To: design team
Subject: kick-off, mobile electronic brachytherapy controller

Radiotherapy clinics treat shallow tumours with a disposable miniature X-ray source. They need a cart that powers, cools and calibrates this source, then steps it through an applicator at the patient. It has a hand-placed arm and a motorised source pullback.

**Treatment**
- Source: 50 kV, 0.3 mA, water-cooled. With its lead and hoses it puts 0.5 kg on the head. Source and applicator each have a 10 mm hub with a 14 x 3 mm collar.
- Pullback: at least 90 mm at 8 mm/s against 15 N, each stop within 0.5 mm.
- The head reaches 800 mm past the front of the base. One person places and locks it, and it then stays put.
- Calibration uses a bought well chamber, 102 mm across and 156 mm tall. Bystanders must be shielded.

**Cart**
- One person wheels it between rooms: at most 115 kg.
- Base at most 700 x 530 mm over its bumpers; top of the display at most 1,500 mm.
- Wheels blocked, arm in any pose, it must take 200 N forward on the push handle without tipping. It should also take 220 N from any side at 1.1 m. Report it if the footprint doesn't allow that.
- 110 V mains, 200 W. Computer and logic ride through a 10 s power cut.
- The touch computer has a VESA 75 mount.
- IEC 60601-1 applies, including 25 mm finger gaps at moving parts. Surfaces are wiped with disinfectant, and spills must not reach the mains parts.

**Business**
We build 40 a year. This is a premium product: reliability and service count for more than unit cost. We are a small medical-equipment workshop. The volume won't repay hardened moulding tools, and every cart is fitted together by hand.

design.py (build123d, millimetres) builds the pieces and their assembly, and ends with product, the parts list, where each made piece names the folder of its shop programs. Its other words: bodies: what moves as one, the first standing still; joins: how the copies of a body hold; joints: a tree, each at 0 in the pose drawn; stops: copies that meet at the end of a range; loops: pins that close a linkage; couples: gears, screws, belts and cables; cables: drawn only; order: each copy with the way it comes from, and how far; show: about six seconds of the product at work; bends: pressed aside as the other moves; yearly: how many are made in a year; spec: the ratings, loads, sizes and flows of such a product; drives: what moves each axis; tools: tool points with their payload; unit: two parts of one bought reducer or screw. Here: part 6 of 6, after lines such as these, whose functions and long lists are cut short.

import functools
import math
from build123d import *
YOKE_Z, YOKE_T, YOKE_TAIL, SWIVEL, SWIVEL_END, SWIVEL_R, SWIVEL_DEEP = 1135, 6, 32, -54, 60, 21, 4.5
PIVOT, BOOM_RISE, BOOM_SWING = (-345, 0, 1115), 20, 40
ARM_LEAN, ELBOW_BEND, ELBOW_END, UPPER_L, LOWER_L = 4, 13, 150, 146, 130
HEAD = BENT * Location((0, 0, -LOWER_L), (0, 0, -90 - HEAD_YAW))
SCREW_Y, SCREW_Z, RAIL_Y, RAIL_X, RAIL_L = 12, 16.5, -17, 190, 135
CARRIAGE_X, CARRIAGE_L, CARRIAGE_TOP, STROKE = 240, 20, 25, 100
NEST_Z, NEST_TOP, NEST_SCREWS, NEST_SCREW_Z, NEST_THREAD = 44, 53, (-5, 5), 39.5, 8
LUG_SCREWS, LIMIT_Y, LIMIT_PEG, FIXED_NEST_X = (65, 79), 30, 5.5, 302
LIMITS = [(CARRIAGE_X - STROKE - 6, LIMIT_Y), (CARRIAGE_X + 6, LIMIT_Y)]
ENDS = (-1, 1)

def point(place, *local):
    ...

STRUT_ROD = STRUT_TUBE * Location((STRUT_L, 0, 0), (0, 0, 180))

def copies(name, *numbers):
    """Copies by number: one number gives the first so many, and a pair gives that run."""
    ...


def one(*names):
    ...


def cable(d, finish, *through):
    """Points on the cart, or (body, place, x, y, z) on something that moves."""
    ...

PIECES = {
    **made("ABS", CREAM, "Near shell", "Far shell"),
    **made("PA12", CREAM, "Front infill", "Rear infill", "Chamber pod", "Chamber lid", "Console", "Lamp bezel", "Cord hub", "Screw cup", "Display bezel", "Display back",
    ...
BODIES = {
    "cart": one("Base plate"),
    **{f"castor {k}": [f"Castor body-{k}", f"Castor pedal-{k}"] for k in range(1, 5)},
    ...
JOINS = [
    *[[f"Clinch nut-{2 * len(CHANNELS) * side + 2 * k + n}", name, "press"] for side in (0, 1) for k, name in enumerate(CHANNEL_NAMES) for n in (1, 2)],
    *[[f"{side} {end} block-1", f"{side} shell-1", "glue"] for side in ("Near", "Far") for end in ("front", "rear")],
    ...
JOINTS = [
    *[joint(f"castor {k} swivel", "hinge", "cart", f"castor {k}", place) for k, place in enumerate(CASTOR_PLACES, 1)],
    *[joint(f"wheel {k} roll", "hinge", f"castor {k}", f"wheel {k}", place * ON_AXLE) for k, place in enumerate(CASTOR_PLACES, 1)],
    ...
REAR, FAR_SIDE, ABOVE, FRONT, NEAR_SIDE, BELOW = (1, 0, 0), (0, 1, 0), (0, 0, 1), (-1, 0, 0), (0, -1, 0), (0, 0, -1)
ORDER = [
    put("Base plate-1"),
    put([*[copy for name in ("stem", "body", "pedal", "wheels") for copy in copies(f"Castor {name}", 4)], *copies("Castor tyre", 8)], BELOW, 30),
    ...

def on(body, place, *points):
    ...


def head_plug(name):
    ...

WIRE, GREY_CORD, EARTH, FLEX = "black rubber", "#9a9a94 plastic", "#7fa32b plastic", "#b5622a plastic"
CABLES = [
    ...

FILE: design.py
    cable(3, WIRE, *on("head", HEAD, (74, SCREW_Y - 14, SCREW_Z), (82, -18, 16), (101, -24, 11), (105, -24, 0), (112, -20, -16), (128, -20, -25)), head_plug("motor")),
    cable(3, WIRE, *on("head", HEAD, (51, SCREW_Y - 10, SCREW_Z), (58, -14, 18), (92, -30, 18), (106, -28, 8), (108, -28, -6), (116, -33, -20), (146, -30, -26)), head_plug("encoder")),
    cable(3, WIRE, *on("head", HEAD, (LIMITS[0][0] + 8, LIMIT_Y, 6), (186, 30, 6), (205, 27, 7), (210, 24, 2), (208, 22, -12), (188, 18, -19), (156, 17, -25)), head_plug("rear limit")),
    cable(3, WIRE, *on("head", HEAD, (LIMITS[1][0] - 8, LIMIT_Y, 6), (223, 27, 8), (211, 27, -1), (209, 28, -12), (191, 30, -23), (173, 29, -24)), head_plug("front limit")),
]

# The X-ray source, its cooling bag and hoses, and the applicator are fitted anew for each treatment, and are left out
# The no-pushing signs on hood and display are printed on the paint, and are left out too
product = {
    "name": "Axxent brachytherapy controller",
    "yearly": 40,
    "pieces": PIECES, "bodies": BODIES, "joins": JOINS, "joints": JOINTS,
    "stops": [{"joint": "shoulder", "at": end * BOOM_SWING, "between": ["Boom beam-1", f"Shoulder buffer-{k}"]} for k, end in ((2, -1), (1, 1))]
    + [{"joint": "elbow", "at": end * ELBOW_END - ELBOW_BEND, "between": one("Elbow pin", "Lower hub")} for end in ENDS]
    + [{"joint": "display swivel", "at": end * SWIVEL_END - SWIVEL, "between": ["Swivel stop screw-1", "Post arm-2"]} for end in ENDS],
    "bends": [[copy, "Carriage-1"] for copy in copies("Slot seal", 2)],
    "loops": [{"between": ["strut rod", "boom"], "at": list(STRUT_ROD.position), "axis": [0, 1, 0]}],
    "couples": [{"follows": "spindle turn", "drive": "pullback", "ratio": 180, "between": one("Lead screw", "Lead nut"), "unit": True}],
    "drives": [{"joint": "pullback", "by": one("Stepper motor", "Stepper rotor"), "rated": 20, "peak": 45, "speed": 10},
               {"joint": "pump", "by": one("Pump", "Pump rotor"), "rated": 0.35, "peak": 0.8, "speed": 600},
               {"joint": "fan", "by": one("Fan frame", "Fan rotor"), "rated": 0.004, "peak": 0.008, "speed": 15000}],
    "tools": [{"on": "Source nest-1", "at": point(HEAD, CARRIAGE_X, 0, NEST_Z), "payload_kg": 0.5}],
    "cables": CABLES, "order": ORDER,
    "show": [{"move": {"display swivel": 30, "knob turn": 360}, "seconds": 0.8},
             {"move": {"shoulder": -22, "upper ball.lean": -25, "elbow": 30, "lower ball.tilt": -20, "lower ball.turn": 40}, "seconds": 2},
             {"move": {"knob turn": 0}, "seconds": 0.5},
             {"light": True, "seconds": 0.3},
             {"move": {"pullback": STROKE, "pump": 1440, "fan": 3600}, "seconds": 2.4, "steady": True}],
    "spec": {"grams": 103500, "size": [None, None, 1360], "volts": 110, "watts": 200, "mates": [["Yoke-1", "VESA 75"]],  # the mass is an estimate
             "loads": [{"on": "Handle-1", "newtons": 200, "way": list(FRONT)}]},
}
